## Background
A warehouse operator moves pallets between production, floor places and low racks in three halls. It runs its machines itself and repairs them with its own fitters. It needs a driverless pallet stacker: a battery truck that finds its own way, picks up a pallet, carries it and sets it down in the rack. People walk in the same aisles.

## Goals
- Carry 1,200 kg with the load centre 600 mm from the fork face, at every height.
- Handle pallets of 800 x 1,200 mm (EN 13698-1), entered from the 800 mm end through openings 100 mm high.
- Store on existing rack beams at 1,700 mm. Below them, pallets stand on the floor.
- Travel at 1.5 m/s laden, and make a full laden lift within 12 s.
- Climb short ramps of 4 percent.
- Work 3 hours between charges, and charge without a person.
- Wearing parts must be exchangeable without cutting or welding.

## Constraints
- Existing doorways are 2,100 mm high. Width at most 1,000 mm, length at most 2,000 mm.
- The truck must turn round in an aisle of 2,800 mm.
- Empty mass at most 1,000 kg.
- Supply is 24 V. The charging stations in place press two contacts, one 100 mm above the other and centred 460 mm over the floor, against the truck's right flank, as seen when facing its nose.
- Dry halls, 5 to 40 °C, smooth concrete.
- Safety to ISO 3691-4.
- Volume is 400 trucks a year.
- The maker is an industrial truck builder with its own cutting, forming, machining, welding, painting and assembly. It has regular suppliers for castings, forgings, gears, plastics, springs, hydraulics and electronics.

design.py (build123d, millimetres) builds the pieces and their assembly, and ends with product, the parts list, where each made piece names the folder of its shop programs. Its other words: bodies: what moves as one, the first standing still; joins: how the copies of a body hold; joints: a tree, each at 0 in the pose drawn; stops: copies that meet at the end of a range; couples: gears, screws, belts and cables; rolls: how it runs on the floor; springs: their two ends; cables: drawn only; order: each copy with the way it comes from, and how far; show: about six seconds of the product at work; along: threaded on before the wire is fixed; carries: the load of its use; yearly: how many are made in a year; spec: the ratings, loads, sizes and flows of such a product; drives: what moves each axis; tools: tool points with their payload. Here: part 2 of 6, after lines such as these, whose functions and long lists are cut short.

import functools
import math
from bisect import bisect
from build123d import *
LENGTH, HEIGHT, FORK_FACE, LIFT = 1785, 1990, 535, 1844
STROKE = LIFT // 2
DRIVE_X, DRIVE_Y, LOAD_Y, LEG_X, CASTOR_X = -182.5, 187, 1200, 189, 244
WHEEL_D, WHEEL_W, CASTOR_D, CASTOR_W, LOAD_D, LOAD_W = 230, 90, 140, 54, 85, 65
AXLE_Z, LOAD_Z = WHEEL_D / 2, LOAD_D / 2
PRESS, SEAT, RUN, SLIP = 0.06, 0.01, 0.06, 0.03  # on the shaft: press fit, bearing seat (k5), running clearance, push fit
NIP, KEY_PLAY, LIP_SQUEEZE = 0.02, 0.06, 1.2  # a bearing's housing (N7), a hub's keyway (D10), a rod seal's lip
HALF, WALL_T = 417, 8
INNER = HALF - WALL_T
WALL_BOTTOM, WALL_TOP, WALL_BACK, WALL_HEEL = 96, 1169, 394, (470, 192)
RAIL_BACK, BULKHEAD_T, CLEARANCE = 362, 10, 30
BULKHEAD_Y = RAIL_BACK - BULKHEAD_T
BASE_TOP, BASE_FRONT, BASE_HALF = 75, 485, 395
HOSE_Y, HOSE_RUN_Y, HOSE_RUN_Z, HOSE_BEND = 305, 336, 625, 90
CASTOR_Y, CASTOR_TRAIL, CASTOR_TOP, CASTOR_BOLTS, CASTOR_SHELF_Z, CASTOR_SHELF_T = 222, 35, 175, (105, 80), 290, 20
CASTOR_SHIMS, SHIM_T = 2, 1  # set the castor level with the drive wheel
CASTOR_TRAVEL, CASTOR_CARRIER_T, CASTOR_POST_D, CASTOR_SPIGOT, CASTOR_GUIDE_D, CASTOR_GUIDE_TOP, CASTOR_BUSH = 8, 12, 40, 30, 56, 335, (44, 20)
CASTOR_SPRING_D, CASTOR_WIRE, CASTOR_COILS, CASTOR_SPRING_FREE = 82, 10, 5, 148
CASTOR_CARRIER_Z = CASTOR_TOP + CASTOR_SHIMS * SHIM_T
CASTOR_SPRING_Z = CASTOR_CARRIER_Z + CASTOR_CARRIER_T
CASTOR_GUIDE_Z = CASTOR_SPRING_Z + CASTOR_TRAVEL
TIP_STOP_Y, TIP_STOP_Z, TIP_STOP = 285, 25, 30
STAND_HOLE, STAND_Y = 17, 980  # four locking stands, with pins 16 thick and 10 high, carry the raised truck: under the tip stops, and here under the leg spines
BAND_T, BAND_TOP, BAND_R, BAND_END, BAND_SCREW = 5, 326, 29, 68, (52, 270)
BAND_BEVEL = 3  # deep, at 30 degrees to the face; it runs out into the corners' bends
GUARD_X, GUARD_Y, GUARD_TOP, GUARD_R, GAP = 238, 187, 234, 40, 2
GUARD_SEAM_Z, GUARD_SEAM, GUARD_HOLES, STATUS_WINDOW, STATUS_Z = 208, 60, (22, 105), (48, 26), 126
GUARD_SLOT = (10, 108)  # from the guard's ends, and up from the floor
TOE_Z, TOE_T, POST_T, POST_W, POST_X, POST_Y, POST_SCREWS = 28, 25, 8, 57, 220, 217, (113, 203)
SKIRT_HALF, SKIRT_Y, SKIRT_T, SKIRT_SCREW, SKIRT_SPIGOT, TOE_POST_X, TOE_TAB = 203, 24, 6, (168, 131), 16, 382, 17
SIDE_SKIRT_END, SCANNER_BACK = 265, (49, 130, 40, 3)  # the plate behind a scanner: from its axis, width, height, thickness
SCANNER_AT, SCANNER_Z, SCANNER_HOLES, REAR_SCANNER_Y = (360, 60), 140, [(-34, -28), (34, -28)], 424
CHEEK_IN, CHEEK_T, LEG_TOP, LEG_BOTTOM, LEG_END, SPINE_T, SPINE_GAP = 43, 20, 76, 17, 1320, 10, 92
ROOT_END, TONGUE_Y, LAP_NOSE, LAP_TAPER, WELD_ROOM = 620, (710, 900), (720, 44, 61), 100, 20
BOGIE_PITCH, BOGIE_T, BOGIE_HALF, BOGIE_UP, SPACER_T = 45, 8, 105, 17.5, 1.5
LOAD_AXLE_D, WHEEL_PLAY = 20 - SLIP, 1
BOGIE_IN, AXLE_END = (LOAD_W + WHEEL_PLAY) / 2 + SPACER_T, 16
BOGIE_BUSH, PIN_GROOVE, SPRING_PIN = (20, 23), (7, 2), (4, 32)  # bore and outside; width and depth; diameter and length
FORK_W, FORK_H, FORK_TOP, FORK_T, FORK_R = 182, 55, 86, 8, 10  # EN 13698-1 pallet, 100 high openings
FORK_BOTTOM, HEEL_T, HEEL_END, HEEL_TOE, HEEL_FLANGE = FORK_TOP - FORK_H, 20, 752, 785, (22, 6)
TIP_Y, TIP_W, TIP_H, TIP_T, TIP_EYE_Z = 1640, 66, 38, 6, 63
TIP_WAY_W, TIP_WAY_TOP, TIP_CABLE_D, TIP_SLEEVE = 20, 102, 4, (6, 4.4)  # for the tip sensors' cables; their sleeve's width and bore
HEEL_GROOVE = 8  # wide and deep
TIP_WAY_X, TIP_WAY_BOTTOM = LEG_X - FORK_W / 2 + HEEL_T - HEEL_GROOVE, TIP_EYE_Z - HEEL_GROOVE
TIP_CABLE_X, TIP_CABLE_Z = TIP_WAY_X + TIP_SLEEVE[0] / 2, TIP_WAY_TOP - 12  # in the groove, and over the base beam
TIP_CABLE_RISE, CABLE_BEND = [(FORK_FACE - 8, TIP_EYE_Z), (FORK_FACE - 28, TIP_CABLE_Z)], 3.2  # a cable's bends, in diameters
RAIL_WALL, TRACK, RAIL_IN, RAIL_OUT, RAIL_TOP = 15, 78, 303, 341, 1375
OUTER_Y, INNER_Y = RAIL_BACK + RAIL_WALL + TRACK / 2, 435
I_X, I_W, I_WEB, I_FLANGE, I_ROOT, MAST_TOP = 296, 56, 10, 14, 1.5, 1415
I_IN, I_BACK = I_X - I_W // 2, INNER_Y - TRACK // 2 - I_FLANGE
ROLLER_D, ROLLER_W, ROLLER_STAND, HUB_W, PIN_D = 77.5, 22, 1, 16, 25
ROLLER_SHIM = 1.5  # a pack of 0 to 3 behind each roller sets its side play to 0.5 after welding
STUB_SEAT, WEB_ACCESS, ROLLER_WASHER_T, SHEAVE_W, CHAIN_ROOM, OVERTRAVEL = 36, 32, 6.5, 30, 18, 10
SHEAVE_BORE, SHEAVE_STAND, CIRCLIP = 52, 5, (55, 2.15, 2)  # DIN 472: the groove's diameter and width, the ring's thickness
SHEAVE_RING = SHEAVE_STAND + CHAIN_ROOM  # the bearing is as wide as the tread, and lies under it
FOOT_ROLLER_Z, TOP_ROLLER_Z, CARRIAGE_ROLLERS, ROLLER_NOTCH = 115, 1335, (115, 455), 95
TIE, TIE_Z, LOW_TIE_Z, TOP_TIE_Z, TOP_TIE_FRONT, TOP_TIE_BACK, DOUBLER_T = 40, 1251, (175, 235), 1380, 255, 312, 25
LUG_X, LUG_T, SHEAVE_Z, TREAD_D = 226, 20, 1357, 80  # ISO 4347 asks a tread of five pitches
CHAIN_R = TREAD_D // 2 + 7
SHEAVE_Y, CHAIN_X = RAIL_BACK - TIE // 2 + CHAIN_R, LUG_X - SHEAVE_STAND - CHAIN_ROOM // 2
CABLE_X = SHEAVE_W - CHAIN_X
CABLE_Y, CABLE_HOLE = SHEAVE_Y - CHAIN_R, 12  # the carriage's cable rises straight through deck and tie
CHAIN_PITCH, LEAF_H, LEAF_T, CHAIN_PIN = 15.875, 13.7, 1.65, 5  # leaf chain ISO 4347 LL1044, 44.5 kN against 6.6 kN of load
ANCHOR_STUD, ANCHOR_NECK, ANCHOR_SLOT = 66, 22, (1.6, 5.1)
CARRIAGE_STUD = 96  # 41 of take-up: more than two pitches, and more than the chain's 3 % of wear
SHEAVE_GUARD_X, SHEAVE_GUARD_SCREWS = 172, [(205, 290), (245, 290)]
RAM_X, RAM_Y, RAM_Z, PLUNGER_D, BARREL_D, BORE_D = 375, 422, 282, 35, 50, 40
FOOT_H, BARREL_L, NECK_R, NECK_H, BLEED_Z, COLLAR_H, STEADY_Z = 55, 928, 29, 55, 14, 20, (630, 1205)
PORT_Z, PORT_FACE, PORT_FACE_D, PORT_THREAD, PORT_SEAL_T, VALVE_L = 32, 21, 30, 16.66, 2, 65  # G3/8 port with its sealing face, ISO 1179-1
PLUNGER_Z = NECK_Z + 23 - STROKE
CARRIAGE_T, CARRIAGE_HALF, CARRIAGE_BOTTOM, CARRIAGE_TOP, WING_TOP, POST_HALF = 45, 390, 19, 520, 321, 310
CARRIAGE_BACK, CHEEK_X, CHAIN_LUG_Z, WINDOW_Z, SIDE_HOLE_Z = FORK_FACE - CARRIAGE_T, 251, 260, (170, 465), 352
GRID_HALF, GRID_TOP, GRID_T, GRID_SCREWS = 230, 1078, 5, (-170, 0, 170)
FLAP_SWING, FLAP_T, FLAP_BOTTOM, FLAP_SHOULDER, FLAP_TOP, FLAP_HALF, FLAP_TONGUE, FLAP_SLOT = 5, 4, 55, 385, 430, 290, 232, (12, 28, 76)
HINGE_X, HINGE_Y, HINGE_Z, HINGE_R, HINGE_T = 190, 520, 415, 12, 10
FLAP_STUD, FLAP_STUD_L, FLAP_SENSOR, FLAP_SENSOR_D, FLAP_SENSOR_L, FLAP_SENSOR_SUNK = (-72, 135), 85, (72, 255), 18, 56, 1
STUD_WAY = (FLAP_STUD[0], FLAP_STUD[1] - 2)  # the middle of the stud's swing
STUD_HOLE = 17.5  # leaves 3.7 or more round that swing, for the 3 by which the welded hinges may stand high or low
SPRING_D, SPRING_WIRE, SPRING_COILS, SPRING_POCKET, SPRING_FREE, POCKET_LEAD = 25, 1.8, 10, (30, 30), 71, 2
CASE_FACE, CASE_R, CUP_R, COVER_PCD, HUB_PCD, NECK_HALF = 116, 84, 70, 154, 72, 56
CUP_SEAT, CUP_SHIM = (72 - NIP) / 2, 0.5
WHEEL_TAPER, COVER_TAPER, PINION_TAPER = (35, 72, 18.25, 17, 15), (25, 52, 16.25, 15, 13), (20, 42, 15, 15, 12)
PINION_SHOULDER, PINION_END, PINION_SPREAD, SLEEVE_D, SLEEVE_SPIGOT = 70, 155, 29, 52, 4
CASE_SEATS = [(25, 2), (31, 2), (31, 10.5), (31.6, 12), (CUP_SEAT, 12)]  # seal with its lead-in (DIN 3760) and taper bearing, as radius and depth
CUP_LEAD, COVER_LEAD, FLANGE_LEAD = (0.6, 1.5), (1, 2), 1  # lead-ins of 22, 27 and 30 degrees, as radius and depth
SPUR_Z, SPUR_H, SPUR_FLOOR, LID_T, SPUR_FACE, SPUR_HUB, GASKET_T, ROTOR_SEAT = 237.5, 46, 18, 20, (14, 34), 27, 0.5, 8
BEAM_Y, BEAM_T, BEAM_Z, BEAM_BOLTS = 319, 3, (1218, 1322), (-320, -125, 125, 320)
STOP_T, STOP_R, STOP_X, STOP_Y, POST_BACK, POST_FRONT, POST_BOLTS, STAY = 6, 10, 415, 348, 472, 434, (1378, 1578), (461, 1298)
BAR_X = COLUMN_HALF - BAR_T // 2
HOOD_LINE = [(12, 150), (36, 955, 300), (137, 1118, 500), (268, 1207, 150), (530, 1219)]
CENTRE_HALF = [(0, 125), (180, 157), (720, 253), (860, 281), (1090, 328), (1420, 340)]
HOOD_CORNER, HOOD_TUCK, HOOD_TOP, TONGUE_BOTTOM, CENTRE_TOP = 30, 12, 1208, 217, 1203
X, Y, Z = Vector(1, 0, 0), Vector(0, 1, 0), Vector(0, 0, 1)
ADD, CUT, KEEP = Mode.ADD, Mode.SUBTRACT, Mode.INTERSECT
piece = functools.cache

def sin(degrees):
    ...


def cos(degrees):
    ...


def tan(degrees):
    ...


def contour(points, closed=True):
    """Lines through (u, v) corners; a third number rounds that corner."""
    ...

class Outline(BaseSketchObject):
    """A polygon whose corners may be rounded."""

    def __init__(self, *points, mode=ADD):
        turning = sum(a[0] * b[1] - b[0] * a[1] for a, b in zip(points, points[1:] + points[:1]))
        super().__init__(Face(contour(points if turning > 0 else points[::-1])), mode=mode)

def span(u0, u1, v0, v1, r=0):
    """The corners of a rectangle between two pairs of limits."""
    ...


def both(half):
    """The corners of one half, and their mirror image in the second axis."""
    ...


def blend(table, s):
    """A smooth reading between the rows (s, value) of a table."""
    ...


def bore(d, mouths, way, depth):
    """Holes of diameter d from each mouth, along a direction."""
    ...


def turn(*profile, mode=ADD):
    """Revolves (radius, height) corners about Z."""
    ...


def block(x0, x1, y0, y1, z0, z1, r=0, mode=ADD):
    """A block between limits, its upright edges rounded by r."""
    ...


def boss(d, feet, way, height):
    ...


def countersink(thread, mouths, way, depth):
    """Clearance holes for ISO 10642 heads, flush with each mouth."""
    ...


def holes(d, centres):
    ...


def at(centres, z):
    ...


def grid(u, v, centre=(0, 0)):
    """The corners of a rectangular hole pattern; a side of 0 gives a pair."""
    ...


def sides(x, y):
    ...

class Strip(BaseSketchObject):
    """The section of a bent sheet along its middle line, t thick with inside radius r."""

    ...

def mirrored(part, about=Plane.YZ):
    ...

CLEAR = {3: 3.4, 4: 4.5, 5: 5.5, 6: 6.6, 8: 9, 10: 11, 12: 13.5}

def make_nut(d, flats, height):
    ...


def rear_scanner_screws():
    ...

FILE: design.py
@piece
def make_base_beam():
    leg = both([(CHEEK_IN + CHEEK_T, BASE_FRONT, 15), (CHEEK_IN + CHEEK_T, ROOT_END, 60), (CHEEK_IN, TONGUE_Y[0], 60), (CHEEK_IN, TONGUE_Y[1])])
    with BuildPart() as part:
        with BuildSketch():
            Outline(*both([(BASE_HALF, RAIL_BACK), (BASE_HALF, BASE_FRONT, 15), *((LEG_X + x, *rest) for x, *rest in leg)]))
        extrude(amount=BASE_TOP - CLEARANCE)
        countersink(6, at(rear_scanner_screws(), 0), Z, BASE_TOP)
    return part.part


@piece
def make_castor_shelf():
    with BuildPart() as part:
        with BuildSketch():
            Outline((-55, -55, 25), (55, -55, 25), (75, BULKHEAD_Y - CASTOR_Y), (-75, BULKHEAD_Y - CASTOR_Y))
            Circle(CASTOR_GUIDE_D / 2 + 0.2, mode=CUT)
        extrude(amount=CASTOR_SHELF_T)
    return part.part


@piece
def make_castor_guide():
    r, length, seat, deep = CASTOR_GUIDE_D / 2, CASTOR_GUIDE_TOP - CASTOR_GUIDE_Z, CASTOR_BUSH[0] / 2, CASTOR_BUSH[1]
    with BuildPart() as part:
        turn((seat + 0.5, 0), (r - 1, 0), (r, 1), (r, length - 1), (r - 1, length), (seat + 0.5, length), (seat, length - 0.5), (seat, length - deep - 0.5), (seat - 1, length - deep - 0.5),
             (seat - 1, deep + 0.5), (seat, deep + 0.5), (seat, 0.5))
    return part.part


@piece
def make_castor_carrier():
    with BuildPart() as part:  # its tail runs along the bulkhead, which keeps it from turning
        with BuildSketch():
            Outline(*both([(67.5, -55, 12), (67.5, 55, 12), (50, BULKHEAD_Y - CASTOR_Y - 1, 5)]))
            holes(10, grid(*CASTOR_BOLTS))
            Circle(CASTOR_SPIGOT / 2 + 0.2, mode=CUT)
        extrude(amount=CASTOR_CARRIER_T)
    return part.part


@piece
def make_castor_post():
    r, spigot, top = (CASTOR_POST_D - RUN) / 2, CASTOR_SPIGOT / 2, CASTOR_GUIDE_TOP - CASTOR_CARRIER_Z
    with BuildPart() as part:  # welded in its chamfer and dressed flush
        turn((0, 0), (spigot - 5, 0), (spigot, 5), (spigot, CASTOR_CARRIER_T), (r, CASTOR_CARRIER_T), (r, top - 2), (r - 1, top), (0, top))
        bore(10, [(0, 0, top)], -Z, 26)
    return part.part


def screw_washer(d, t):
    with BuildPart() as part:
        turn(*span(CLEAR[10] / 2, d / 2, 0, t))
        countersink(10, [(0, 0, t)], -Z, t)
    return part.part


CASTOR_STOP_T = 8


@piece
def make_castor_stop():
    return screw_washer(CASTOR_GUIDE_D - 2, CASTOR_STOP_T)


@piece
def make_castor_spring():
    with BuildPart() as part:
        turn(*span(CASTOR_SPRING_D / 2 - CASTOR_WIRE, CASTOR_SPRING_D / 2, 0, CASTOR_SHELF_Z - CASTOR_SPRING_Z))
    return part.part


@piece
def make_castor_shim():
    with BuildPart() as part:
        with BuildSketch():
            RectangleRounded(135, 110, 12)
            holes(CLEAR[10], grid(*CASTOR_BOLTS))
        extrude(amount=SHIM_T)
    return part.part


@piece
def make_tip_stop():
    with BuildPart() as part:
        Box(TIP_STOP, TIP_STOP, 125, align=(Align.CENTER, Align.MIN, Align.MIN))
        bore(STAND_HOLE, [(0, TIP_STOP / 2, 0)], Z, 15)
    return part.part


# ---- Legs and passive wheels

@piece
def make_leg_cheek():
    nose, low, high = LAP_NOSE
    with BuildPart() as part:
        with BuildSketch():
            Outline((nose, low, 6), (nose + LAP_TAPER, LEG_BOTTOM), (975, LEG_BOTTOM), (1010, CLEARANCE), (LOAD_Y - 110, CLEARANCE), (LOAD_Y, LEG_BOTTOM - 1, 200),
                    (LEG_END, CLEARANCE + 2, 10), (LEG_END, LEG_TOP), (nose + LAP_TAPER, LEG_TOP), (nose, high, 6))
            holes(PIN_D, [(LOAD_Y, LOAD_Z)])
        extrude(amount=CHEEK_T)
        bore(6, [(LOAD_Y, LEG_TOP, CHEEK_T / 2)], -Y, LEG_TOP - LOAD_Z)  # for the set screw that locks the bogie's pin
    return part.part


def leg_web(length):
    with BuildPart() as part:
        Box(2 * CHEEK_IN, length, SPINE_T, align=(Align.CENTER, Align.MIN, Align.MIN))
    return part.part


@piece
def make_leg_spine():
    start = TONGUE_Y[1] + WELD_ROOM
    with BuildPart() as part:
        add(leg_web(LOAD_Y - SPINE_GAP - start))
        bore(STAND_HOLE, [(0, STAND_Y - start, 0)], Z, SPINE_T)
    return part.part


@piece
def make_leg_nose():
    return leg_web(LEG_END - LOAD_Y - SPINE_GAP)


@piece
def make_bogie_plate():
    with BuildPart() as part:
        with BuildSketch():
            Outline(*both([(BOGIE_HALF, BOGIE_UP), (BOGIE_HALF, 0, 5), (BOGIE_PITCH + 12, -22, 20)]))
            holes(BOGIE_BUSH[1], [(0, 0)])
            holes(AXLE_END, sides(BOGIE_PITCH, 0))
        extrude(amount=BOGIE_T)
        bore(SPRING_PIN[0], at(sides(BOGIE_PITCH, BOGIE_UP), BOGIE_T / 2), -Y, 40)
    return part.part


@piece
def make_bogie_pin():
    r, journal, (width, depth) = (PIN_D - SLIP) / 2, (BOGIE_BUSH[0] - RUN) / 2, PIN_GROOVE
    groove = [(r, (CHEEK_T - width) / 2), (r - depth, (CHEEK_T - width) / 2), (r - depth, (CHEEK_T + width) / 2), (r, (CHEEK_T + width) / 2)]
    with BuildPart() as part:  # pushed in by hand, locked in its groove, and drawn out by its thread
        turn((0, -BOGIE_T), (journal - 0.6, -BOGIE_T), (journal, 0.6 - BOGIE_T), (journal, 0), (r - 0.6, 0), (r, 1), *groove, (r, CHEEK_T - 0.5), (r - 0.5, CHEEK_T), (0, CHEEK_T))
        bore(8, [(0, 0, CHEEK_T)], -Z, 14)
    return part.part


@piece
def make_load_axle():
    r, end, half = LOAD_AXLE_D / 2, (AXLE_END - SLIP) / 2, BOGIE_IN + BOGIE_T
    profile = [(0, half), (end - 0.6, half), (end, half - 1), (end, BOGIE_IN), (r - 0.5, BOGIE_IN), (r, BOGIE_IN - 1)]
    with BuildPart() as part:
        turn(*[(radius, -z) for radius, z in profile], *profile[::-1])
        bore(SPRING_PIN[0], [(0, AXLE_END, k * (BOGIE_IN + BOGIE_T / 2)) for k in (-1, 1)], -Y, 2 * AXLE_END)
    return part.part


@piece
def make_axle_spacer():
    with BuildPart() as part:
        with BuildSketch():
            Circle(14)
            Circle(10.25, mode=CUT)
        extrude(amount=SPACER_T)
    return part.part


@piece
def make_load_wheel():
    half, seat = LOAD_W / 2, (47 - NIP) / 2
    with BuildPart() as part:
        turn((seat, -half), (LOAD_D / 2, -half, 3), (LOAD_D / 2, half, 3), (seat, half), (seat, half - 14), (20, half - 14), (20, 14 - half), (seat, 14 - half))
    return part.part


@piece
def make_castor_plate():
    with BuildPart() as part:
        with BuildSketch():
            RectangleRounded(135, 110, 12)
            holes(CLEAR[10], grid(*CASTOR_BOLTS))
        extrude(amount=-6)
        turn((0, -6), (44, -6), (44, -12), (25, -12), (25, -20), (30, -20), (30, -24), (0, -24))
    return part.part


@piece
def make_castor_fork():
    axle = CASTOR_D / 2 - CASTOR_TOP
    with BuildPart() as part:
        turn((25.05, -12.05), (44, -12.05), (44, -31), (0, -31), (0, -24.05), (30.05, -24.05), (30.05, -19.95), (25.05, -19.95))
        for k in (-1, 1):
            with BuildSketch(Plane.YZ.offset(k * (CASTOR_W / 2 + 1))):
                Outline((-32, -26), (32, -26), (32, -45), (4 - CASTOR_TRAIL + 10, axle - 18, 12), (-CASTOR_TRAIL - 20, axle - 18, 12))
            extrude(amount=k * 6)
        boss(20, [(-CASTOR_W / 2 - 10, -CASTOR_TRAIL, axle)], X, CASTOR_W + 20)
    return part.part


@piece
def make_castor_wheel():
    half = CASTOR_W / 2
    with BuildPart() as part:
        turn((10.03, -half - 0.9), (20, -half - 0.9), (24, -12), (52, -12), (56, -half), (CASTOR_D / 2, -half, 4), (CASTOR_D / 2, half, 4), (56, half), (52, 12), (24, 12), (20, half + 0.9), (10.03, half + 0.9))
    return part.part


# ---- Nose band, corner guards and scanners

def band_edge(out=0):
    """The band's top edge with its notch for the centre cover, as (x, z) corners, moved out of the metal."""
    notch, half = TONGUE_BOTTOM - 4, lambda z: blend(CENTRE_HALF, z - HOOD_LINE[0][1]) + 3
    lean = (half(BAND_TOP) - half(notch)) / (BAND_TOP - notch)
    side = out * (lean - math.hypot(1, lean))
    return both([(half(notch) + side, notch + out, 28 - out), (half(BAND_TOP) + side, BAND_TOP + out, 12 + out), (HALF + 20, BAND_TOP + out)][::-1])


def band_opening(out=0):
    return contour([*band_edge(out), (-HALF - 20, BAND_TOP + 20), (HALF + 20, BAND_TOP + 20)])


@piece
def band_blank():
    x, y = HALF + BAND_T / 2, BAND_T / 2
    with BuildPart() as part:
        with BuildSketch(Plane.XY.offset(WALL_BOTTOM)):
            Strip((-x, BAND_END), (-x, y), (x, y), (x, BAND_END), t=BAND_T, r=BAND_R)
        extrude(amount=BAND_TOP - WALL_BOTTOM)
        with BuildSketch(Plane.XZ):
            add(Face(band_opening()))
            for k in (-1, 1):
                Outline(*span(k * (GUARD_X - GAP), k * (HALF + 20), 0, GUARD_TOP + GAP))
            with Locations(*[p for z in POST_SCREWS for p in sides(POST_X, z)]):
                Circle(CLEAR[8] / 2)
            with Locations(*sides(*SKIRT_SCREW)):
                Circle(CLEAR[10] / 2)
        extrude(amount=-BAND_END - 5, mode=CUT)
        bore(CLEAR[8], [(-HALF - 10, *BAND_SCREW)], X, 2 * HALF + 20)
    return part.part


@piece
def make_nose_band():
    with BuildPart() as part:
        add(band_blank())
        add(Solid.make_loft([Plane.XZ.offset(-depth) * band_opening((depth - BAND_BEVEL) * tan(60)) for depth in (-0.5, BAND_BEVEL + 0.5)], ruled=True), mode=CUT)
    return part.part


POST_EDGE, TOE_SCREW_Z = 15, TOE_Z + TOE_T / 2


@piece
def make_front_skirt():
    foot = POST_X + POST_EDGE
    with BuildPart() as part:  # its feet carry the toe guards' front ends, under the scanners' plane
        with BuildSketch():
            Outline(*both([(foot, TOE_Z, 3), (foot, TOE_Z + TOE_T, 3), (SKIRT_HALF, TOE_Z + TOE_T, 3), (SKIRT_HALF, SKIRT_SCREW[1] + 22, 3)]))
            holes(SKIRT_SPIGOT + 0.4, sides(*SKIRT_SCREW))
            holes(CLEAR[8], sides(POST_X, TOE_SCREW_Z))
        extrude(amount=SKIRT_T)
    return part.part


@piece
def make_skirt_boss():
    r, stand = SKIRT_SPIGOT / 2, SKIRT_Y - BAND_T
    with BuildPart() as part:
        turn((5, 1 - SKIRT_T), (r - 0.5, 1 - SKIRT_T), (r, 1.5 - SKIRT_T), (r, 0), (14, 0), (14, stand - 0.5), (13.5, stand), (5, stand))
    return part.part


@piece
def make_right_corner_guard():
    x, y = HALF - BAND_T - GUARD_R, BAND_T + GUARD_R
    with BuildPart() as part:
        with BuildSketch(Plane.XY.offset(WALL_BOTTOM)):
            Strip((GUARD_X, BAND_T / 2), (HALF - BAND_T / 2, BAND_T / 2), (HALF - BAND_T / 2, GUARD_Y), t=BAND_T, r=GUARD_R)
        extrude(amount=GUARD_TOP - WALL_BOTTOM)
        for width, height, z in ((GUARD_SEAM, 4, GUARD_SEAM_Z), (*STATUS_WINDOW, STATUS_Z)):  # the seam, and the window to the scanner's lamps
            half = math.degrees(width / 2 / y)
            with BuildSketch(Plane.XY.offset(z)):
                Outline((x, y), *((x + 2 * y * sin(a), y - 2 * y * cos(a)) for a in (45 - half, 45 + half)))
            extrude(amount=height / 2, both=True, mode=CUT)
        inset, low = GUARD_SLOT
        block(GUARD_X + inset, GUARD_X + inset + BAND_T, 0, BAND_T, low, GUARD_SEAM_Z, mode=CUT)
        block(HALF - BAND_T, HALF, GUARD_Y - inset - BAND_T, GUARD_Y - inset, low, GUARD_SEAM_Z, mode=CUT)
        bore(5, [(x - s, 0, GUARD_SEAM_Z) for s in GUARD_HOLES], Y, BAND_T)
        bore(5, [(HALF, y + s, GUARD_SEAM_Z) for s in GUARD_HOLES], -X, BAND_T)
    return part.part


@piece
def make_left_corner_guard():
    return mirrored(make_right_corner_guard())


@piece
def make_corner_post():
    with BuildPart() as part:  # it ends above the scanners' plane
        with BuildSketch():
            Outline(*span(-POST_EDGE, POST_W - POST_EDGE, WALL_BOTTOM + 2, GUARD_TOP - 6))
            holes(8, [(0, z) for z in POST_SCREWS])
        extrude(amount=POST_T / 2, both=True)
    return part.part


@piece
def make_toe_post():
    back = SIDE_SKIRT_END - POST_Y
    with BuildPart() as part:  # a side skirt in the tip stop's shadow, which hangs the toe guard's rear end from the scanner's shelf
        with BuildSketch():
            Outline((-POST_EDGE, TOE_Z, 3), (back, TOE_Z, 3), (back, WALL_BOTTOM + 10, 3), (POST_EDGE, WALL_BOTTOM + 10, 8), (POST_EDGE, SCANNER_Z), (-POST_EDGE, SCANNER_Z))
            holes(CLEAR[8], [(0, TOE_SCREW_Z)])
        extrude(amount=POST_T / 2, both=True)
    return part.part


@piece
def make_toe_guard():
    front, back, skirt, inside = POST_X - POST_EDGE, POST_Y + POST_EDGE, SKIRT_Y + SKIRT_T, TOE_POST_X - TOE_TAB
    with BuildPart() as part:
        with BuildSketch():
            Outline((front, skirt), (GUARD_X, skirt), (GUARD_X, 0), (HALF, 0, GUARD_R + BAND_T), (HALF, GUARD_Y), (TOE_POST_X, GUARD_Y), (TOE_POST_X, back), (inside, back),
                    (inside, 152, 30), (260, skirt + TOE_TAB, 30), (front, skirt + TOE_TAB))
        extrude(amount=TOE_T / 2, both=True)
        bore(8, [(POST_X, skirt, 0)], Y, TOE_TAB)
        bore(8, [(TOE_POST_X, POST_Y, 0)], -X, TOE_TAB)
    return part.part


@piece
def make_scanner_back():
    _, width, height, t = SCANNER_BACK
    with BuildPart() as part:  # stands on the toe guard, in the scanner's blind quarter
        with BuildSketch():
            Outline((-width / 2, 0), (width / 2, 0), (width / 2, height, 4), (-width / 2, height, 4))
        extrude(amount=t)
    return part.part


def scanner_screws():
    return [(SCANNER_AT[0] + x * cos(45) + y * sin(45), SCANNER_AT[1] + x * sin(45) - y * cos(45)) for x, y in SCANNER_HOLES]


SHELF_T = 6


@piece
def make_scanner_shelf():
    front, back, inside = POST_X - POST_EDGE + POST_W, POST_Y + POST_EDGE - POST_W, HALF - BAND_T
    with BuildPart() as part:
        with BuildSketch():
            Outline((front - 22, BAND_T + POST_T), (front, BAND_T + POST_T), (front, BAND_T), (inside, BAND_T, GUARD_R), (inside, back), (INNER - POST_T, back),
                    (INNER - POST_T, POST_Y + POST_EDGE + 7), (TOE_POST_X - 8, POST_Y + POST_EDGE + 7), (345, 128, 20), (front - 22, 24))
            holes(CLEAR[6], scanner_screws())
        extrude(amount=SHELF_T / 2, both=True)
    return part.part


@piece
def make_scanner():
    with BuildPart() as part:
        with BuildSketch():
            Outline((-48, -40, 6), (48, -40, 6), (48, 48, 47), (-48, 48, 47))
        extrude(amount=44)
        bore(6, at(SCANNER_HOLES, 0), Z, 14)
        boss(14, [(0, -40, 22)], -Y, 4)
    return part.part


@piece
def make_scanner_window():
    with BuildPart() as part:
        turn((0, 44), (37, 44), (44, 78), (44, 83), (0, 83))
    return part.part


# ================================================================ Mast
# Rails are drawn for the right side, about their track's middle, from their foot.

@piece
def make_right_outer_rail():
    depth, half, length = RAIL_OUT - RAIL_IN, TRACK / 2 + RAIL_WALL, RAIL_TOP - BASE_TOP
    with BuildPart() as part:
        with BuildSketch():
            Outline(*span(-depth, 0, -half, half))
            Outline(*span(-depth, -RAIL_WALL, -TRACK / 2, TRACK / 2), mode=CUT)
        extrude(amount=length)
        block(-depth, -RAIL_WALL, 0, half, length - ROLLER_NOTCH, length, mode=CUT)  # room for the top roller
        bore(PIN_D, [(0, INNER_Y - OUTER_Y, TOP_ROLLER_Z - BASE_TOP)], -X, RAIL_WALL)
        bore(8, [(0, STAY[0] - OUTER_Y, STAY[1] - BASE_TOP)], -X, RAIL_WALL)
    return part.part


@piece
def make_left_outer_rail():
    return mirrored(make_right_outer_rail())


@piece
def make_right_inner_rail():
    half = TRACK / 2 + I_FLANGE
    with BuildPart() as part:
        with BuildSketch():
            Rectangle(I_W, 2 * half)
            with Locations(*sides(I_W, 0)):
                RectangleRounded(2 * I_W - I_WEB, TRACK, I_ROOT, mode=CUT)
        extrude(amount=MAST_TOP - BASE_TOP)
        block(I_WEB / 2, I_W, -half, 0, 0, ROLLER_NOTCH, mode=CUT)  # room for the foot roller
        bore(STUB_SEAT, [(I_WEB / 2, OUTER_Y - INNER_Y, FOOT_ROLLER_Z - BASE_TOP)], -X, I_WEB)
        bore(WEB_ACCESS, [(I_WEB / 2, 0, TOP_ROLLER_Z - BASE_TOP)], -X, I_WEB)  # for the top roller's screw
    return part.part


@piece
def make_left_inner_rail():
    return mirrored(make_right_inner_rail())


@piece
def make_mast_tie():
    with BuildPart() as part:
        Box(2 * RAIL_OUT, TIE, TIE)
        bore(CLEAR[12], at(sides(CHAIN_X, 0), TIE / 2), -Z, TIE)
        bore(CLEAR[10], [(x, TIE / 2, 0) for x in (-BAR_X, BAR_X)], -Y, TIE)
        bore(10, [(x, -TIE / 2, 0) for x in BEAM_BOLTS], Y, 24)
        bore(CABLE_HOLE, [(CABLE_X, 0, TIE / 2)], -Z, TIE)
    return part.part


@piece
def make_low_tie():
    with BuildPart() as part:
        with BuildSketch():
            Outline(*span(-I_IN, I_IN, *LOW_TIE_Z))
        extrude(amount=RAIL_WALL)
    return part.part


@piece
def make_top_tie():
    out, end = RAM_X + 25, RAM_Y + 30
    with BuildPart() as part:
        with BuildSketch():
            Outline(*both([(290, TOP_TIE_FRONT, 30), (out, 320, 30), (out, end, 15), (I_IN + I_W + 5, end, 5), (I_IN + I_W + 5, I_BACK), (LUG_X + LUG_T, I_BACK), (LUG_X + LUG_T, TOP_TIE_BACK)]))
        extrude(amount=MAST_TOP - TOP_TIE_Z)
        countersink(12, at(sides(RAM_X, RAM_Y), MAST_TOP - TOP_TIE_Z), -Z, MAST_TOP - TOP_TIE_Z)
        bore(8, at([p for x, y in SHEAVE_GUARD_SCREWS for p in sides(x, y)], MAST_TOP - TOP_TIE_Z), -Z, 20)
    return part.part


@piece
def make_tie_doubler():
    ear = RAM_X + 10
    with BuildPart() as part:  # under the top tie and round the outer rails' ends; it keeps the welds at the inner rails to 90 MPa at rated load
        with BuildSketch():
            Outline(*both([(280, TOP_TIE_FRONT + 8, 20), (ear, 325, 20), (ear, 392, 8), (RAIL_OUT + 5, 392, 8), (RAIL_OUT + 5, RAIL_BACK - 5, 5), (RAIL_IN - 4, RAIL_BACK - 5, 5), (RAIL_IN - 4, I_BACK),
                           (LUG_X + LUG_T, I_BACK), (LUG_X + LUG_T, TOP_TIE_BACK)]))
        extrude(amount=DOUBLER_T)
    return part.part


@piece
def make_sheave_lug():
    front = TOP_TIE_BACK + 2  # the root gap of its weld, which is dressed flush on top
    with BuildPart() as part:
        with BuildSketch():
            Outline((front, TOP_TIE_Z - DOUBLER_T), (SHEAVE_Y - 20, SHEAVE_Z - 32, 20), (SHEAVE_Y + 30, SHEAVE_Z - 32, 25), (SHEAVE_Y + 30, MAST_TOP), (front, MAST_TOP))
            holes(STUB_SEAT, [(SHEAVE_Y, SHEAVE_Z)])
        extrude(amount=LUG_T / 2, both=True)
    return part.part


GUARD_PLATE_T = 6


@piece
def make_sheave_guard():
    with BuildPart() as part:  # keeps the chain on its sheave, and stops the carriage just past its stroke
        with BuildSketch():
            Outline(*span(SHEAVE_GUARD_X, CHEEK_X + RAIL_WALL, 275, SHEAVE_Y + CHAIN_R + 6, 8))
            holes(CLEAR[8], SHEAVE_GUARD_SCREWS)
        extrude(amount=GUARD_PLATE_T / 2, both=True)
    return part.part


JOURNAL_D, ROLLER_JOURNAL = PIN_D + 2 * SEAT, ROLLER_SHIM + HUB_W - 0.5
SHEAVE_JOURNAL_D = PIN_D - SLIP  # a sheave's inner ring stands still under its load: it slides on by hand, and the end washer clamps it

@piece
def make_roller_pin():
    r, length = JOURNAL_D / 2, RAIL_WALL + HUB_W - 0.5  # it ends inside the hub even without shims, so that the washer always bears on the hub
    with BuildPart() as part:  # its screw clamps roller, shims and rail against the head; it comes out to free the inner mast
        turn((0, -4), (22, -4), (23, -3), (23, 0), (r, 0), (r, length - 1.5), (r - 0.7, length), (0, length))
        bore(10, [(0, 0, length)], -Z, 26)
    return part.part


@piece
def make_roller_washer():
    return screw_washer(30, ROLLER_WASHER_T)


def stub(plate, journal, collar=0):
    """A sheave's pin has a collar, and is tapped for its end washer."""
    seat, r, length = (STUB_SEAT - RUN) / 2, (SHEAVE_JOURNAL_D if collar else JOURNAL_D) / 2, plate + journal
    with BuildPart() as part:  # welded in its chamfer and dressed flush
        turn((0, 0), (seat - 0.4 * plate, 0), (seat, 0.4 * plate), (seat, plate), (r, plate), (r, length - 1.5), (r - 0.7, length), (0, length))
        if collar:
            boss(32, [(0, 0, plate)], Z, collar)
            bore(8, [(0, 0, length)], -Z, 16)
    return part.part


@piece
def make_roller_stub():
    return stub(I_WEB, ROLLER_JOURNAL)


@piece
def make_carriage_stub():
    return stub(RAIL_WALL, ROLLER_JOURNAL)


@piece
def make_sheave_pin():
    return stub(LUG_T, SHEAVE_RING - 0.5, SHEAVE_STAND)


@piece
def make_twin_sheave_pin():
    return stub(LUG_T, SHEAVE_W + SHEAVE_RING - 0.5, SHEAVE_STAND)


@piece
def make_sheave_spacer():
    with BuildPart() as part:
        turn(*span(PIN_D / 2 + 0.1, 16.5, SHEAVE_RING, SHEAVE_W + SHEAVE_STAND))
    return part.part


@piece
def make_roller_hub():
    with BuildPart() as part:
        turn((PIN_D / 2, 0), (20, 0), (20, 4), (23, 4), (23, 14), (20, 14), (20, HUB_W), (PIN_D / 2, HUB_W))
    return part.part


@piece
def make_roller():
    z0, z1 = ROLLER_STAND, ROLLER_STAND + ROLLER_W
    with BuildPart() as part:
        turn((20.3, z0), (ROLLER_D / 2, z0, 1), (ROLLER_D / 2, z1, I_ROOT), (20.3, z1), (20.3, 14.04), (23.04, 14.04), (23.04, 3.96), (20.3, 3.96))
    return part.part


@piece
def make_sheave_bearing_inner():
    with BuildPart() as part:
        turn(*span(PIN_D / 2, 17, SHEAVE_STAND, SHEAVE_RING))
        turn(*span(17, 19, SHEAVE_STAND + 5, SHEAVE_RING - 5))
    return part.part


@piece
def make_sheave_bearing_outer():
    with BuildPart() as part:
        turn(*span(17.3, SHEAVE_BORE / 2, SHEAVE_STAND, SHEAVE_RING))
        turn(*span(17, 19.04, SHEAVE_STAND + 4.96, SHEAVE_RING - 4.96), mode=CUT)
    return part.part


@piece
def make_sheave():
    tread, rim, seat, near, far = TREAD_D / 2, CHAIN_R + 3, (SHEAVE_BORE - NIP) / 2, SHEAVE_STAND, SHEAVE_RING
    groove, clip = CIRCLIP[0] / 2, SHEAVE_RING + CIRCLIP[1]
    with BuildPart() as part:  # its bearing is shut in between a lip and a circlip
        turn((22, 2), (rim - 0.5, 2), (rim, 2.5), (rim, near), (tread, near), (tread, far), (rim, far), (rim, SHEAVE_W - 0.5), (rim - 0.5, SHEAVE_W), (seat + 0.5, SHEAVE_W), (seat, SHEAVE_W - 1),
             (seat, clip), (groove, clip), (groove, far), (seat, far), (seat, near), (22, near))
    return part.part


@piece
def make_sheave_circlip():
    with BuildPart() as part:
        with BuildSketch(Plane.XY.offset(SHEAVE_RING)):
            Circle(CIRCLIP[0] / 2)
            with Locations((1, 0)):
                Circle(CIRCLIP[0] / 2 - 3.7, mode=CUT)
            with Locations(*grid(0, 13, (23, 0))):
                Circle(3.4)
                Circle(1.25, mode=CUT)
            Outline(*span(0, CIRCLIP[0], -3.5, 3.5), mode=CUT)
        extrude(amount=CIRCLIP[2])
    return part.part


def anchor_blank(stud):
    eye = stud + ANCHOR_NECK
    with BuildPart() as part:
        turn((0, 0), (5, 0), (6, 1), (6, stud), (4.5, stud), (4.5, stud + 4), (10, stud + 4), (10, eye + 7), (9, eye + 8), (0, eye + 8))
        bore(CHAIN_PIN + 0.1, [(-12, 0, eye)], X, 24)
    return part.part


def anchor(stud):
    eye = stud + ANCHOR_NECK
    with BuildPart() as part:
        add(anchor_blank(stud))
        for k in (-1, 1):  # a slot for each pair of the end link's leaves
            block(*(k * x for x in ANCHOR_SLOT), -12, 12, eye - 8, eye + 8, mode=CUT)
    return part.part


@piece
def make_chain_anchor():
    return anchor(ANCHOR_STUD)


@piece
def make_carriage_anchor():
    return anchor(CARRIAGE_STUD)


@piece
def make_chain_link():
    with BuildPart() as part:  # the leaf chain's end link, with the rivet of the next
        for k in (-1, 1):
            with BuildSketch(Plane.YZ.offset(k * LEAF_T)), Locations((0, CHAIN_PITCH / 2)):
                SlotCenterToCenter(CHAIN_PITCH, LEAF_H, rotation=90)
            extrude(amount=2 * k * LEAF_T)
        boss(CHAIN_PIN, [(-8, 0, CHAIN_PITCH)], X, 16)
        bore(CHAIN_PIN + 0.1, [(-8, 0, 0)], X, 16)
    return part.part


@piece
def make_anchor_pin():
    with BuildPart() as part:  # ISO 2341 B
        turn((0, -12), (4, -12), (4, -10), (CHAIN_PIN / 2, -10), (CHAIN_PIN / 2, 13), (2, 14), (0, 14))
        bore(1.2, [(-4, 0, 11)], X, 8)
    return part.part


@piece
def make_split_pin():
    with BuildPart() as part:  # ISO 1234, with its legs spread
        turn((0, -5.5), (1, -5), (1, -3.5), (0.55, -2.7), (0.55, 2.7), (1.4, 5), (0, 4.5))
    return part.part


# ---- Lift cylinders

@piece
def make_cylinder_bracket():
    with BuildPart() as part:
        with BuildSketch():
            Outline((RAIL_OUT - RAM_X, -45), (34, -45), (34, 34, 25), (RAIL_OUT - RAM_X, 34))
            holes(CLEAR[10], [(0, 0)])
        extrude(amount=LUG_T / 2, both=True)
    return part.part


@piece
def make_cylinder_steady():
    r = BARREL_D / 2 + 0.5
    with BuildPart() as part:
        with BuildSketch():
            Outline((RAIL_OUT - RAM_X, -45), (34, -45, 10), (34, 10), (r, 10), (r, -r, r), (-r, -r, r), (-r, 10), (RAIL_OUT - RAM_X, 10))
        extrude(amount=LUG_T / 2, both=True)
    return part.part


@piece
def make_cylinder_foot():
    r, spigot = BARREL_D / 2, (BORE_D - 0.3) / 2
    with BuildPart() as part:
        turn((0, 0), (r - 1, 0), (r, 1), (r, FOOT_H - 2), (r - 2, FOOT_H), (spigot, FOOT_H), (spigot, FOOT_H + 7), (spigot - 1, FOOT_H + 8), (0, FOOT_H + 8))
        bore(10, [(0, 0, 0)], Z, 15)
        bore(8, [(0, 0, FOOT_H + 8)], -Z, FOOT_H + 8 - PORT_Z)
        bore(PORT_FACE_D, [(0, -PORT_FACE, PORT_Z)], -Y, r)  # the bonded seal's flat face
        bore(PORT_THREAD, [(0, -PORT_FACE, PORT_Z)], Y, r)  # G3/8 port, ISO 228
    return part.part


@piece
def make_cylinder_barrel():
    with BuildPart() as part:
        turn(*span(BORE_D / 2, BARREL_D / 2, 0, BARREL_L))
    return part.part


GLAND_THREAD, GLAND_NOSE = 48, 44


@piece
def make_cylinder_neck():
    r = GLAND_THREAD / 2
    with BuildPart() as part:
        turn((25.15, -8), (NECK_R - 1, -8), (NECK_R, -7), (NECK_R, NECK_H - 0.5), (NECK_R - 0.5, NECK_H), (r, NECK_H), (r, NECK_H - 17), (r + 0.3, NECK_H - 17), (r + 0.3, NECK_H - 21),
             (GLAND_NOSE / 2 + 0.6, NECK_H - 21), (GLAND_NOSE / 2, NECK_H - 23),
             (GLAND_NOSE / 2, 22), (20.25, 22), (20.25, 0), (25.15, 0))
        bore(6, [(0, NECK_R, BLEED_Z)], -Y, 10)  # bleed port
    return part.part


@piece
def make_cylinder_gland():
    r, nose, rod = GLAND_THREAD / 2, (GLAND_NOSE - RUN) / 2, PLUNGER_D / 2 + 0.05
    with BuildPart() as part:
        turn((rod, -32), (nose - 0.5, -32), (nose, -31), (nose, -29), (20.5, -29), (20.5, -26.3), (nose, -26.3), (nose, -16), (r - 1, -16), (r, -15), (r, -3), (r - 1.2, -3), (r - 1.2, 0),
             (29, 0), (29, 24), (28, 25), (19.5, 25), (19.5, 22.5), (21.5, 22.5), (21.5, 17.5), (rod, 17.5), (rod, 12), (21.5, 12), (21.5, 5), (rod, 5))
        bore(4, at(sides(25.2, 0), 25), -Z, 6)  # for a pin spanner
    return part.part


@piece
def make_wiper():
    lip = (PLUNGER_D - LIP_SQUEEZE) / 2
    with BuildPart() as part:  # its foot is shut in the gland's groove
        turn((lip, 17.5), (21.5, 17.5), (21.5, 22.5), (19.5, 22.5), (19.5, 25), (lip, 26.5))
    return part.part


@piece
def make_plunger():
    r, length = PLUNGER_D / 2, TOP_TIE_Z - PLUNGER_Z
    with BuildPart() as part:
        turn((0, 0), (r, 0), (r, length - 4), (r - 1.5, length), (0, length))  # the chamfer leads the seals on
        bore(12, [(0, 0, 0)], Z, 28)
        bore(12, [(0, 0, length)], -Z, 28)
    return part.part


@piece
def make_plunger_collar():
    r = BORE_D / 2 - 0.15
    with BuildPart() as part:  # guides the plunger, and stops it at the gland
        turn((10, -COLLAR_H), (r - 1, -COLLAR_H), (r, 1 - COLLAR_H), (r, -0.3), (r - 0.3, 0), (6.5, 0), (6.5, -7), (10, -7))
        block(PLUNGER_D / 2, r, -r, r, -COLLAR_H, 0, mode=CUT)  # lets the oil by
    return part.part


@piece
def make_bleed_valve():
    with BuildPart() as part:
        turn((0, -7), (3, -7), (3, 5), (2, 6), (2.5, 9), (1.5, 10), (0, 10))
        with BuildSketch(Plane.XY.offset(1)):
            RegularPolygon(4, 6, major_radius=False)
        extrude(amount=4)
    return part.part


@piece
def make_burst_valve():
    r = PORT_THREAD / 2
    with BuildPart() as part:  # it reaches through the bulkhead, where a spanner has room for the hose's nut
        turn((4, -12), (r, -12), (r, 0), (8, 0), (8, VALVE_L - 12), (r, VALVE_L - 12), (r, VALVE_L), (4, VALVE_L))
        with BuildSketch():
            Circle(12)
            Circle(4, mode=CUT)
        extrude(amount=3)
        with BuildSketch():
            RegularPolygon(11, 6, major_radius=False)
            Circle(4, mode=CUT)
        extrude(amount=16)
    return part.part


HOSE_END_Y = RAM_Y - PORT_FACE - PORT_SEAL_T - VALVE_L
ELBOW_R, FERRULE_TOP = 20, 41


@piece
def make_hose_end():
    reach = HOSE_END_Y - HOSE_Y
    with BuildPart() as part:  # union nut, elbow and ferrule
        with BuildSketch(Plane.XY.offset(-10)):
            RegularPolygon(11, 6, major_radius=False)
        extrude(amount=16)
        bore(PORT_THREAD, [(0, 0, 0)], -Z, 10)
        with BuildSketch():
            Circle(6.5)
        sweep(path=Plane.YZ * contour([(0, 0), (0, reach, ELBOW_R), (ELBOW_R + 1, reach)], closed=False))
        boss(20, [(0, ELBOW_R, reach)], Y, FERRULE_TOP - ELBOW_R)
    return part.part


# ================================================================ Carriage and forks

@piece
def make_carriage_plate():
    arch, top, window, (sill, head), (x, z) = FORK_W / 2 - HEEL_T, FORK_TOP - FORK_T, CHEEK_X - 11, WINDOW_Z, FLAP_SENSOR
    with BuildPart() as part:
        with BuildSketch():
            Outline(*both([(LEG_X - arch, CARRIAGE_BOTTOM), (LEG_X - arch, TIP_WAY_BOTTOM), (TIP_WAY_X, TIP_WAY_BOTTOM, 4),
                           (TIP_WAY_X, TIP_WAY_TOP, 8), (TIP_WAY_X + TIP_WAY_W, TIP_WAY_TOP, 8), (TIP_WAY_X + TIP_WAY_W, top),
                           (LEG_X + arch, top), (LEG_X + arch, CARRIAGE_BOTTOM), (CARRIAGE_HALF, CARRIAGE_BOTTOM, 12),
                           (CARRIAGE_HALF, 127), (CARRIAGE_HALF - 30, 127, 14), (CARRIAGE_HALF - 30, 157, 14), (CARRIAGE_HALF, 157), (CARRIAGE_HALF, WING_TOP, 60),
                           (POST_HALF, WING_TOP, 10), (POST_HALF, CARRIAGE_TOP, 12)]))
            Outline((x - 28, sill, 10), (x - 28, z + 26, 15), (x + 28, z + 26, 15), (x + 28, sill, 10), (window, sill, 20), (window, head, 20), (-window, head, 20), (-window, sill, 20), mode=CUT)
        extrude(amount=CARRIAGE_T)
        bore(10, [(x, CARRIAGE_TOP, CARRIAGE_T - 14) for x in GRID_SCREWS], -Y, 22)
        bore(STUD_HOLE, [(*STUD_WAY, 0)], Z, CARRIAGE_T)
        bore(SPRING_POCKET[0], [(*STUD_WAY, 0)], Z, SPRING_POCKET[1])
        with Locations(STUD_WAY):  # the pocket guides the spring, and leads its coils in
            Cone(SPRING_POCKET[0] / 2 + POCKET_LEAD * tan(30), SPRING_POCKET[0] / 2, POCKET_LEAD, align=(Align.CENTER, Align.CENTER, Align.MIN), mode=CUT)
        for k in (-1, 1):
            bore(16, [(k * POST_HALF, SIDE_HOLE_Z, CARRIAGE_T / 2)], -k * X, 20)
        bore(FLAP_SENSOR_D, [(*FLAP_SENSOR, 0)], Z, CARRIAGE_T)
    return part.part


@piece
def make_carriage_cheek():
    back, hook, top = INNER_Y - 33, LOW_TIE_Z[1], MAST_TOP - STROKE - OVERTRAVEL
    with BuildPart() as part:
        with BuildSketch():
            Outline((back, 82, 15), (CARRIAGE_BACK, 82), (CARRIAGE_BACK, top), (back, top), (back, hook + 55), (I_BACK + 1, hook + 30), (I_BACK + 1, hook), (back, hook))
            holes(STUB_SEAT, [(INNER_Y, z) for z in CARRIAGE_ROLLERS])
        extrude(amount=RAIL_WALL / 2, both=True)
    return part.part


@piece
def make_chain_lug():
    with BuildPart() as part:
        with BuildSketch():
            Outline((-15, -15, 8), (12, -15, 4), (12, -9), (CHEEK_X - CHAIN_X, -9), (CHEEK_X - CHAIN_X, CARRIAGE_BACK - SHEAVE_Y - CHAIN_R), (28, CARRIAGE_BACK - SHEAVE_Y - CHAIN_R), (-15, 15, 8))
            holes(CLEAR[12], [(0, 0)])
        extrude(amount=LUG_T / 2, both=True)
    return part.part


HEEL_TAPER = [(0, FORK_FACE), (HEEL_FLANGE[0], FORK_FACE), (HEEL_FLANGE[1], HEEL_END), (0, HEEL_END)]


@piece
def make_heel_flange():
    with BuildPart() as part:
        with BuildSketch():
            Outline(*HEEL_TAPER)
        extrude(amount=FORK_T / 2, both=True)
    return part.part


@piece
def make_fork_deck():
    x, z = (FORK_W - FORK_T) / 2, FORK_TOP - FORK_T / 2
    with BuildPart() as part:
        with BuildSketch(Plane.XZ.offset(-TIP_Y)):
            Strip((-x, FORK_BOTTOM), (-x, z), (x, z), (x, FORK_BOTTOM), t=FORK_T, r=FORK_R)
        extrude(amount=TIP_Y - FORK_FACE)
        for k in (-1, 1):
            with BuildSketch(Plane.YZ.offset(k * (FORK_W / 2 - HEEL_T))):
                Outline((FORK_FACE, FORK_BOTTOM), (HEEL_TOE, FORK_BOTTOM), (HEEL_END, FORK_TOP - FORK_T - FORK_R), (HEEL_END, FORK_TOP), (FORK_FACE, FORK_TOP))
            extrude(amount=k * HEEL_T, mode=CUT)
            with BuildSketch(Plane.XY.offset(FORK_TOP)):
                Outline(*[(k * (FORK_W / 2 - HEEL_T - u), v) for u, v in HEEL_TAPER])
            extrude(amount=-FORK_T, mode=CUT)
        block(-54, 54, LOAD_Y - 85, LOAD_Y + 85, FORK_TOP - FORK_T, FORK_TOP, r=25, mode=CUT)
    return part.part


@piece
def make_fork_heel():
    with BuildPart() as part:
        with BuildSketch():
            Outline((FORK_FACE, CARRIAGE_BOTTOM), (690, CARRIAGE_BOTTOM + 2), (HEEL_TOE, FORK_BOTTOM), (HEEL_END, FORK_TOP - FORK_T - FORK_R), (HEEL_END, FORK_TOP), (FORK_FACE, FORK_TOP))
        extrude(amount=HEEL_T / 2, both=True)
    return part.part


@piece
def make_right_inner_heel():
    with BuildPart() as part:  # grooved toward the leg for the tip sensor's cable
        add(make_fork_heel())
        block(FORK_FACE, HEEL_TOE, TIP_EYE_Z - HEEL_GROOVE / 2, TIP_EYE_Z + HEEL_GROOVE / 2, HEEL_T / 2 - HEEL_GROOVE, HEEL_T / 2, mode=CUT)
    return part.part


@piece
def make_left_inner_heel():
    return mirrored(make_right_inner_heel(), Plane.XY)


TIP_L = LENGTH - TIP_Y
TIP_SLANT = math.degrees(math.atan((FORK_W - TIP_W) / 2 / TIP_L))


@piece
def make_tip_plate():
    with BuildPart() as part:
        with BuildSketch():
            Outline(*both([(FORK_W / 2, 0), (TIP_W / 2, TIP_L, 2 * TIP_T + 2)]))
        extrude(amount=FORK_T)
    return part.part


@piece
def make_tip_skirt():
    end = Vector(FORK_W / 2, 0) + Vector(-cos(TIP_SLANT), -sin(TIP_SLANT)) * TIP_T / 2 + Vector(-sin(TIP_SLANT), cos(TIP_SLANT)) * TIP_T * tan(TIP_SLANT)
    nose = TIP_L - TIP_T / 2
    corner, low, high = end.X - (nose - end.Y) * tan(TIP_SLANT), FORK_T - FORK_H, FORK_T - TIP_H
    with BuildPart() as part:
        with BuildSketch():
            Strip((-end.X, end.Y), (-corner, nose), (corner, nose), (end.X, end.Y), t=TIP_T, r=TIP_T + 2)
        extrude(amount=low)
        block(-corner - 12, corner + 12, nose - 20, TIP_L, low, high, mode=CUT)
        for k in (-1, 1):
            with BuildSketch(Plane((k * end.X, end.Y, 0), x_dir=(-k * sin(TIP_SLANT), cos(TIP_SLANT), 0), z_dir=(cos(TIP_SLANT), k * sin(TIP_SLANT), 0))):
                Outline((0, low), (130, high), (140, high), (140, low))
            extrude(amount=TIP_T, both=True, mode=CUT)
        bore(12, [(0, TIP_L, TIP_EYE_Z - FORK_TOP + FORK_T)], -Y, TIP_T + 1)
    return part.part


@piece
def make_sensor(d=12, length=45):
    with BuildPart() as part:
        turn((0, 0), (d / 2, 0), (d / 2, -length), (4, -length), (4, -length - 10), (0, -length - 10))
    return part.part


@piece
def make_cable_sleeve():
    (width, way), front = TIP_SLEEVE, (HEEL_END, TIP_EYE_Z)
    run = [front, *((*corner, CABLE_BEND * TIP_CABLE_D) for corner in TIP_CABLE_RISE), (CARRIAGE_BACK - 12, TIP_CABLE_Z)]
    with BuildPart() as part:  # holds the tip sensor's cable in the heel's groove and off the carriage plate's cut edges; it ends inside the groove
        with BuildSketch(Plane.XZ.offset(-front[0])), Locations((0, front[1])):
            RectangleRounded(width, width, 1)
            Circle(way / 2, mode=CUT)
        sweep(path=Plane.YZ * contour(run, closed=False))
    return part.part


@piece
def make_load_grid():
    height = GRID_TOP - CARRIAGE_TOP
    with BuildPart() as part:
        with BuildSketch(Plane.YZ):
            Strip((-CARRIAGE_T, GRID_T / 2), (-GRID_T / 2, GRID_T / 2), (-GRID_T / 2, height), t=GRID_T, r=8)
        extrude(amount=GRID_HALF, both=True)
        with BuildSketch(Plane.XZ.offset(-1)):
            Outline(*both([(GRID_HALF, -1), (GRID_HALF, height, 60)]))
            Outline(*span(-100, 100, 45, 120, 15), mode=CUT)
            Outline(*span(-135, 135, 490, 535, 15), mode=CUT)
            for k in (-1, 1):
                for z0, z1 in ((155, 300), (330, 460)):
                    Outline(*span(k * 15, k * 135, z0, z1, 18), mode=CUT)
                for z0, z1 in ((70, 300), (330, 460), (490, 525)):
                    Outline(*span(k * 165, k * 205, z0, z1, 15), mode=CUT)
        extrude(amount=CARRIAGE_T + 2, mode=KEEP)
        bore(CLEAR[10], [(x, 14 - CARRIAGE_T, 0) for x in GRID_SCREWS], Z, GRID_T)
    return part.part


@piece
def make_pallet_flap():
    width, height, z = FLAP_SLOT
    with BuildPart() as part:
        with BuildSketch():
            Outline(*both([(65, FLAP_BOTTOM, 8), (65, FORK_TOP, 8), (FLAP_HALF, 205, 40), (FLAP_HALF, FLAP_SHOULDER, 45), (FLAP_TONGUE, FLAP_SHOULDER, 8), (FLAP_TONGUE, FLAP_TOP, 8)]))
            with Locations((0, z)):
                SlotOverall(height, width, rotation=90, mode=CUT)
            holes(6, [FLAP_STUD])
        extrude(amount=FLAP_T)
    return part.part


@piece
def make_flap_knuckle():
    back = FORK_FACE - HINGE_Y
    with BuildPart() as part:
        with BuildSketch():
            Outline((back, -HINGE_R), (back, HINGE_R), (-HINGE_R, HINGE_R, HINGE_R - 1), (-HINGE_R, -HINGE_R, HINGE_R - 1))
            holes(8.2, [(0, 0)])
        extrude(amount=HINGE_T / 2, both=True)
    return part.part


@piece
def make_flap_lug():
    top = WINDOW_Z[1] - HINGE_Z
    with BuildPart() as part:
        with BuildSketch():
            Outline((-28, top), (-HINGE_R, -HINGE_R, 10), (HINGE_R - 1, -HINGE_R, 10), (HINGE_R - 1, top))
            holes(8, [(0, 0)])
        extrude(amount=HINGE_T / 2, both=True)
    return part.part


FLAP_GAP = (HINGE_Z - FLAP_STUD[1]) * sin(FLAP_SWING) - (FORK_FACE - HINGE_Y) * (1 - cos(FLAP_SWING))


def along_stud(depth):
    """How far along the swung-out flap's stud a point lies, that is depth behind the fork face."""
    return (FLAP_GAP + depth) / cos(FLAP_SWING)


# Spring and nut lean with the stud, and touch with their edges
FLAP_NUT_D, FLAP_NUT_H, FLAP_WASHER_T = 24, 7.5, 1.5
SPRING_FITTED, FLAP_NUT_AT = along_stud(SPRING_POCKET[1] - SPRING_D / 2 * sin(FLAP_SWING)), along_stud(CARRIAGE_T + FLAP_NUT_D / 2 * sin(FLAP_SWING))


@piece
def make_flap_spring():
    with BuildPart() as part:  # 15 N with the flap out and 35 N at home, a third of what an empty pallet's friction holds
        turn(*span(SPRING_D / 2 - SPRING_WIRE, SPRING_D / 2, 0, SPRING_FITTED))
    return part.part


@piece
def make_flap_nut():
    with BuildPart() as part:  # its captive washer spans the stud's hole
        add(make_nut(6, 10, FLAP_NUT_H))
        turn(*span(3, FLAP_NUT_D / 2, 0, FLAP_WASHER_T))
    return part.part


@piece
def make_rod(d, length):
    with BuildPart() as part:
        turn((0, -length), (0.4 * d, -length), (d / 2, 0.1 * d - length), (d / 2, 0), (0, 0))
    return part.part


# ================================================================ Drive unit
# The gear case and all on the wheel shaft are drawn along Z, from the wheel's middle toward the case; -X is then up.

NECK_TOP = SPUR_Z - AXLE_Z
SLEEVE_FOOT, SLEEVE_L = PINION_SHOULDER + PINION_TAPER[2] - PINION_TAPER[4], 2 * PINION_TAPER[4] + PINION_SPREAD
SPUR_WHEEL_Z = AXLE_Z + PINION_SHOULDER + 2 * PINION_TAPER[2] + PINION_SPREAD
# The crown wheel's hub lies between the two cones, on a shim that sets its mesh
CONE_Z = CASE_SEATS[-1][1] + WHEEL_TAPER[2] - WHEEL_TAPER[3]
CROWN_HUB = (CASE_SEATS[-1][1] + WHEEL_TAPER[2] + CUP_SHIM, CASE_FACE - COVER_TAPER[2])
CONES_END = CROWN_HUB[1] + COVER_TAPER[3]
CASE_BACK, CUP_FLOOR, NOSE_R, DRAFT, TRACK_D = 49, 57, 43, 1.5, 42
CUP_MOUTH = [(CUP_SEAT, CUP_FLOOR - CUP_LEAD[1]), (CUP_SEAT + CUP_LEAD[0], CUP_FLOOR)]
COVER_BORE = [(CUP_R, CASE_FACE - 10), (CUP_R, CASE_FACE - COVER_LEAD[1]), (CUP_R + COVER_LEAD[0], CASE_FACE)]
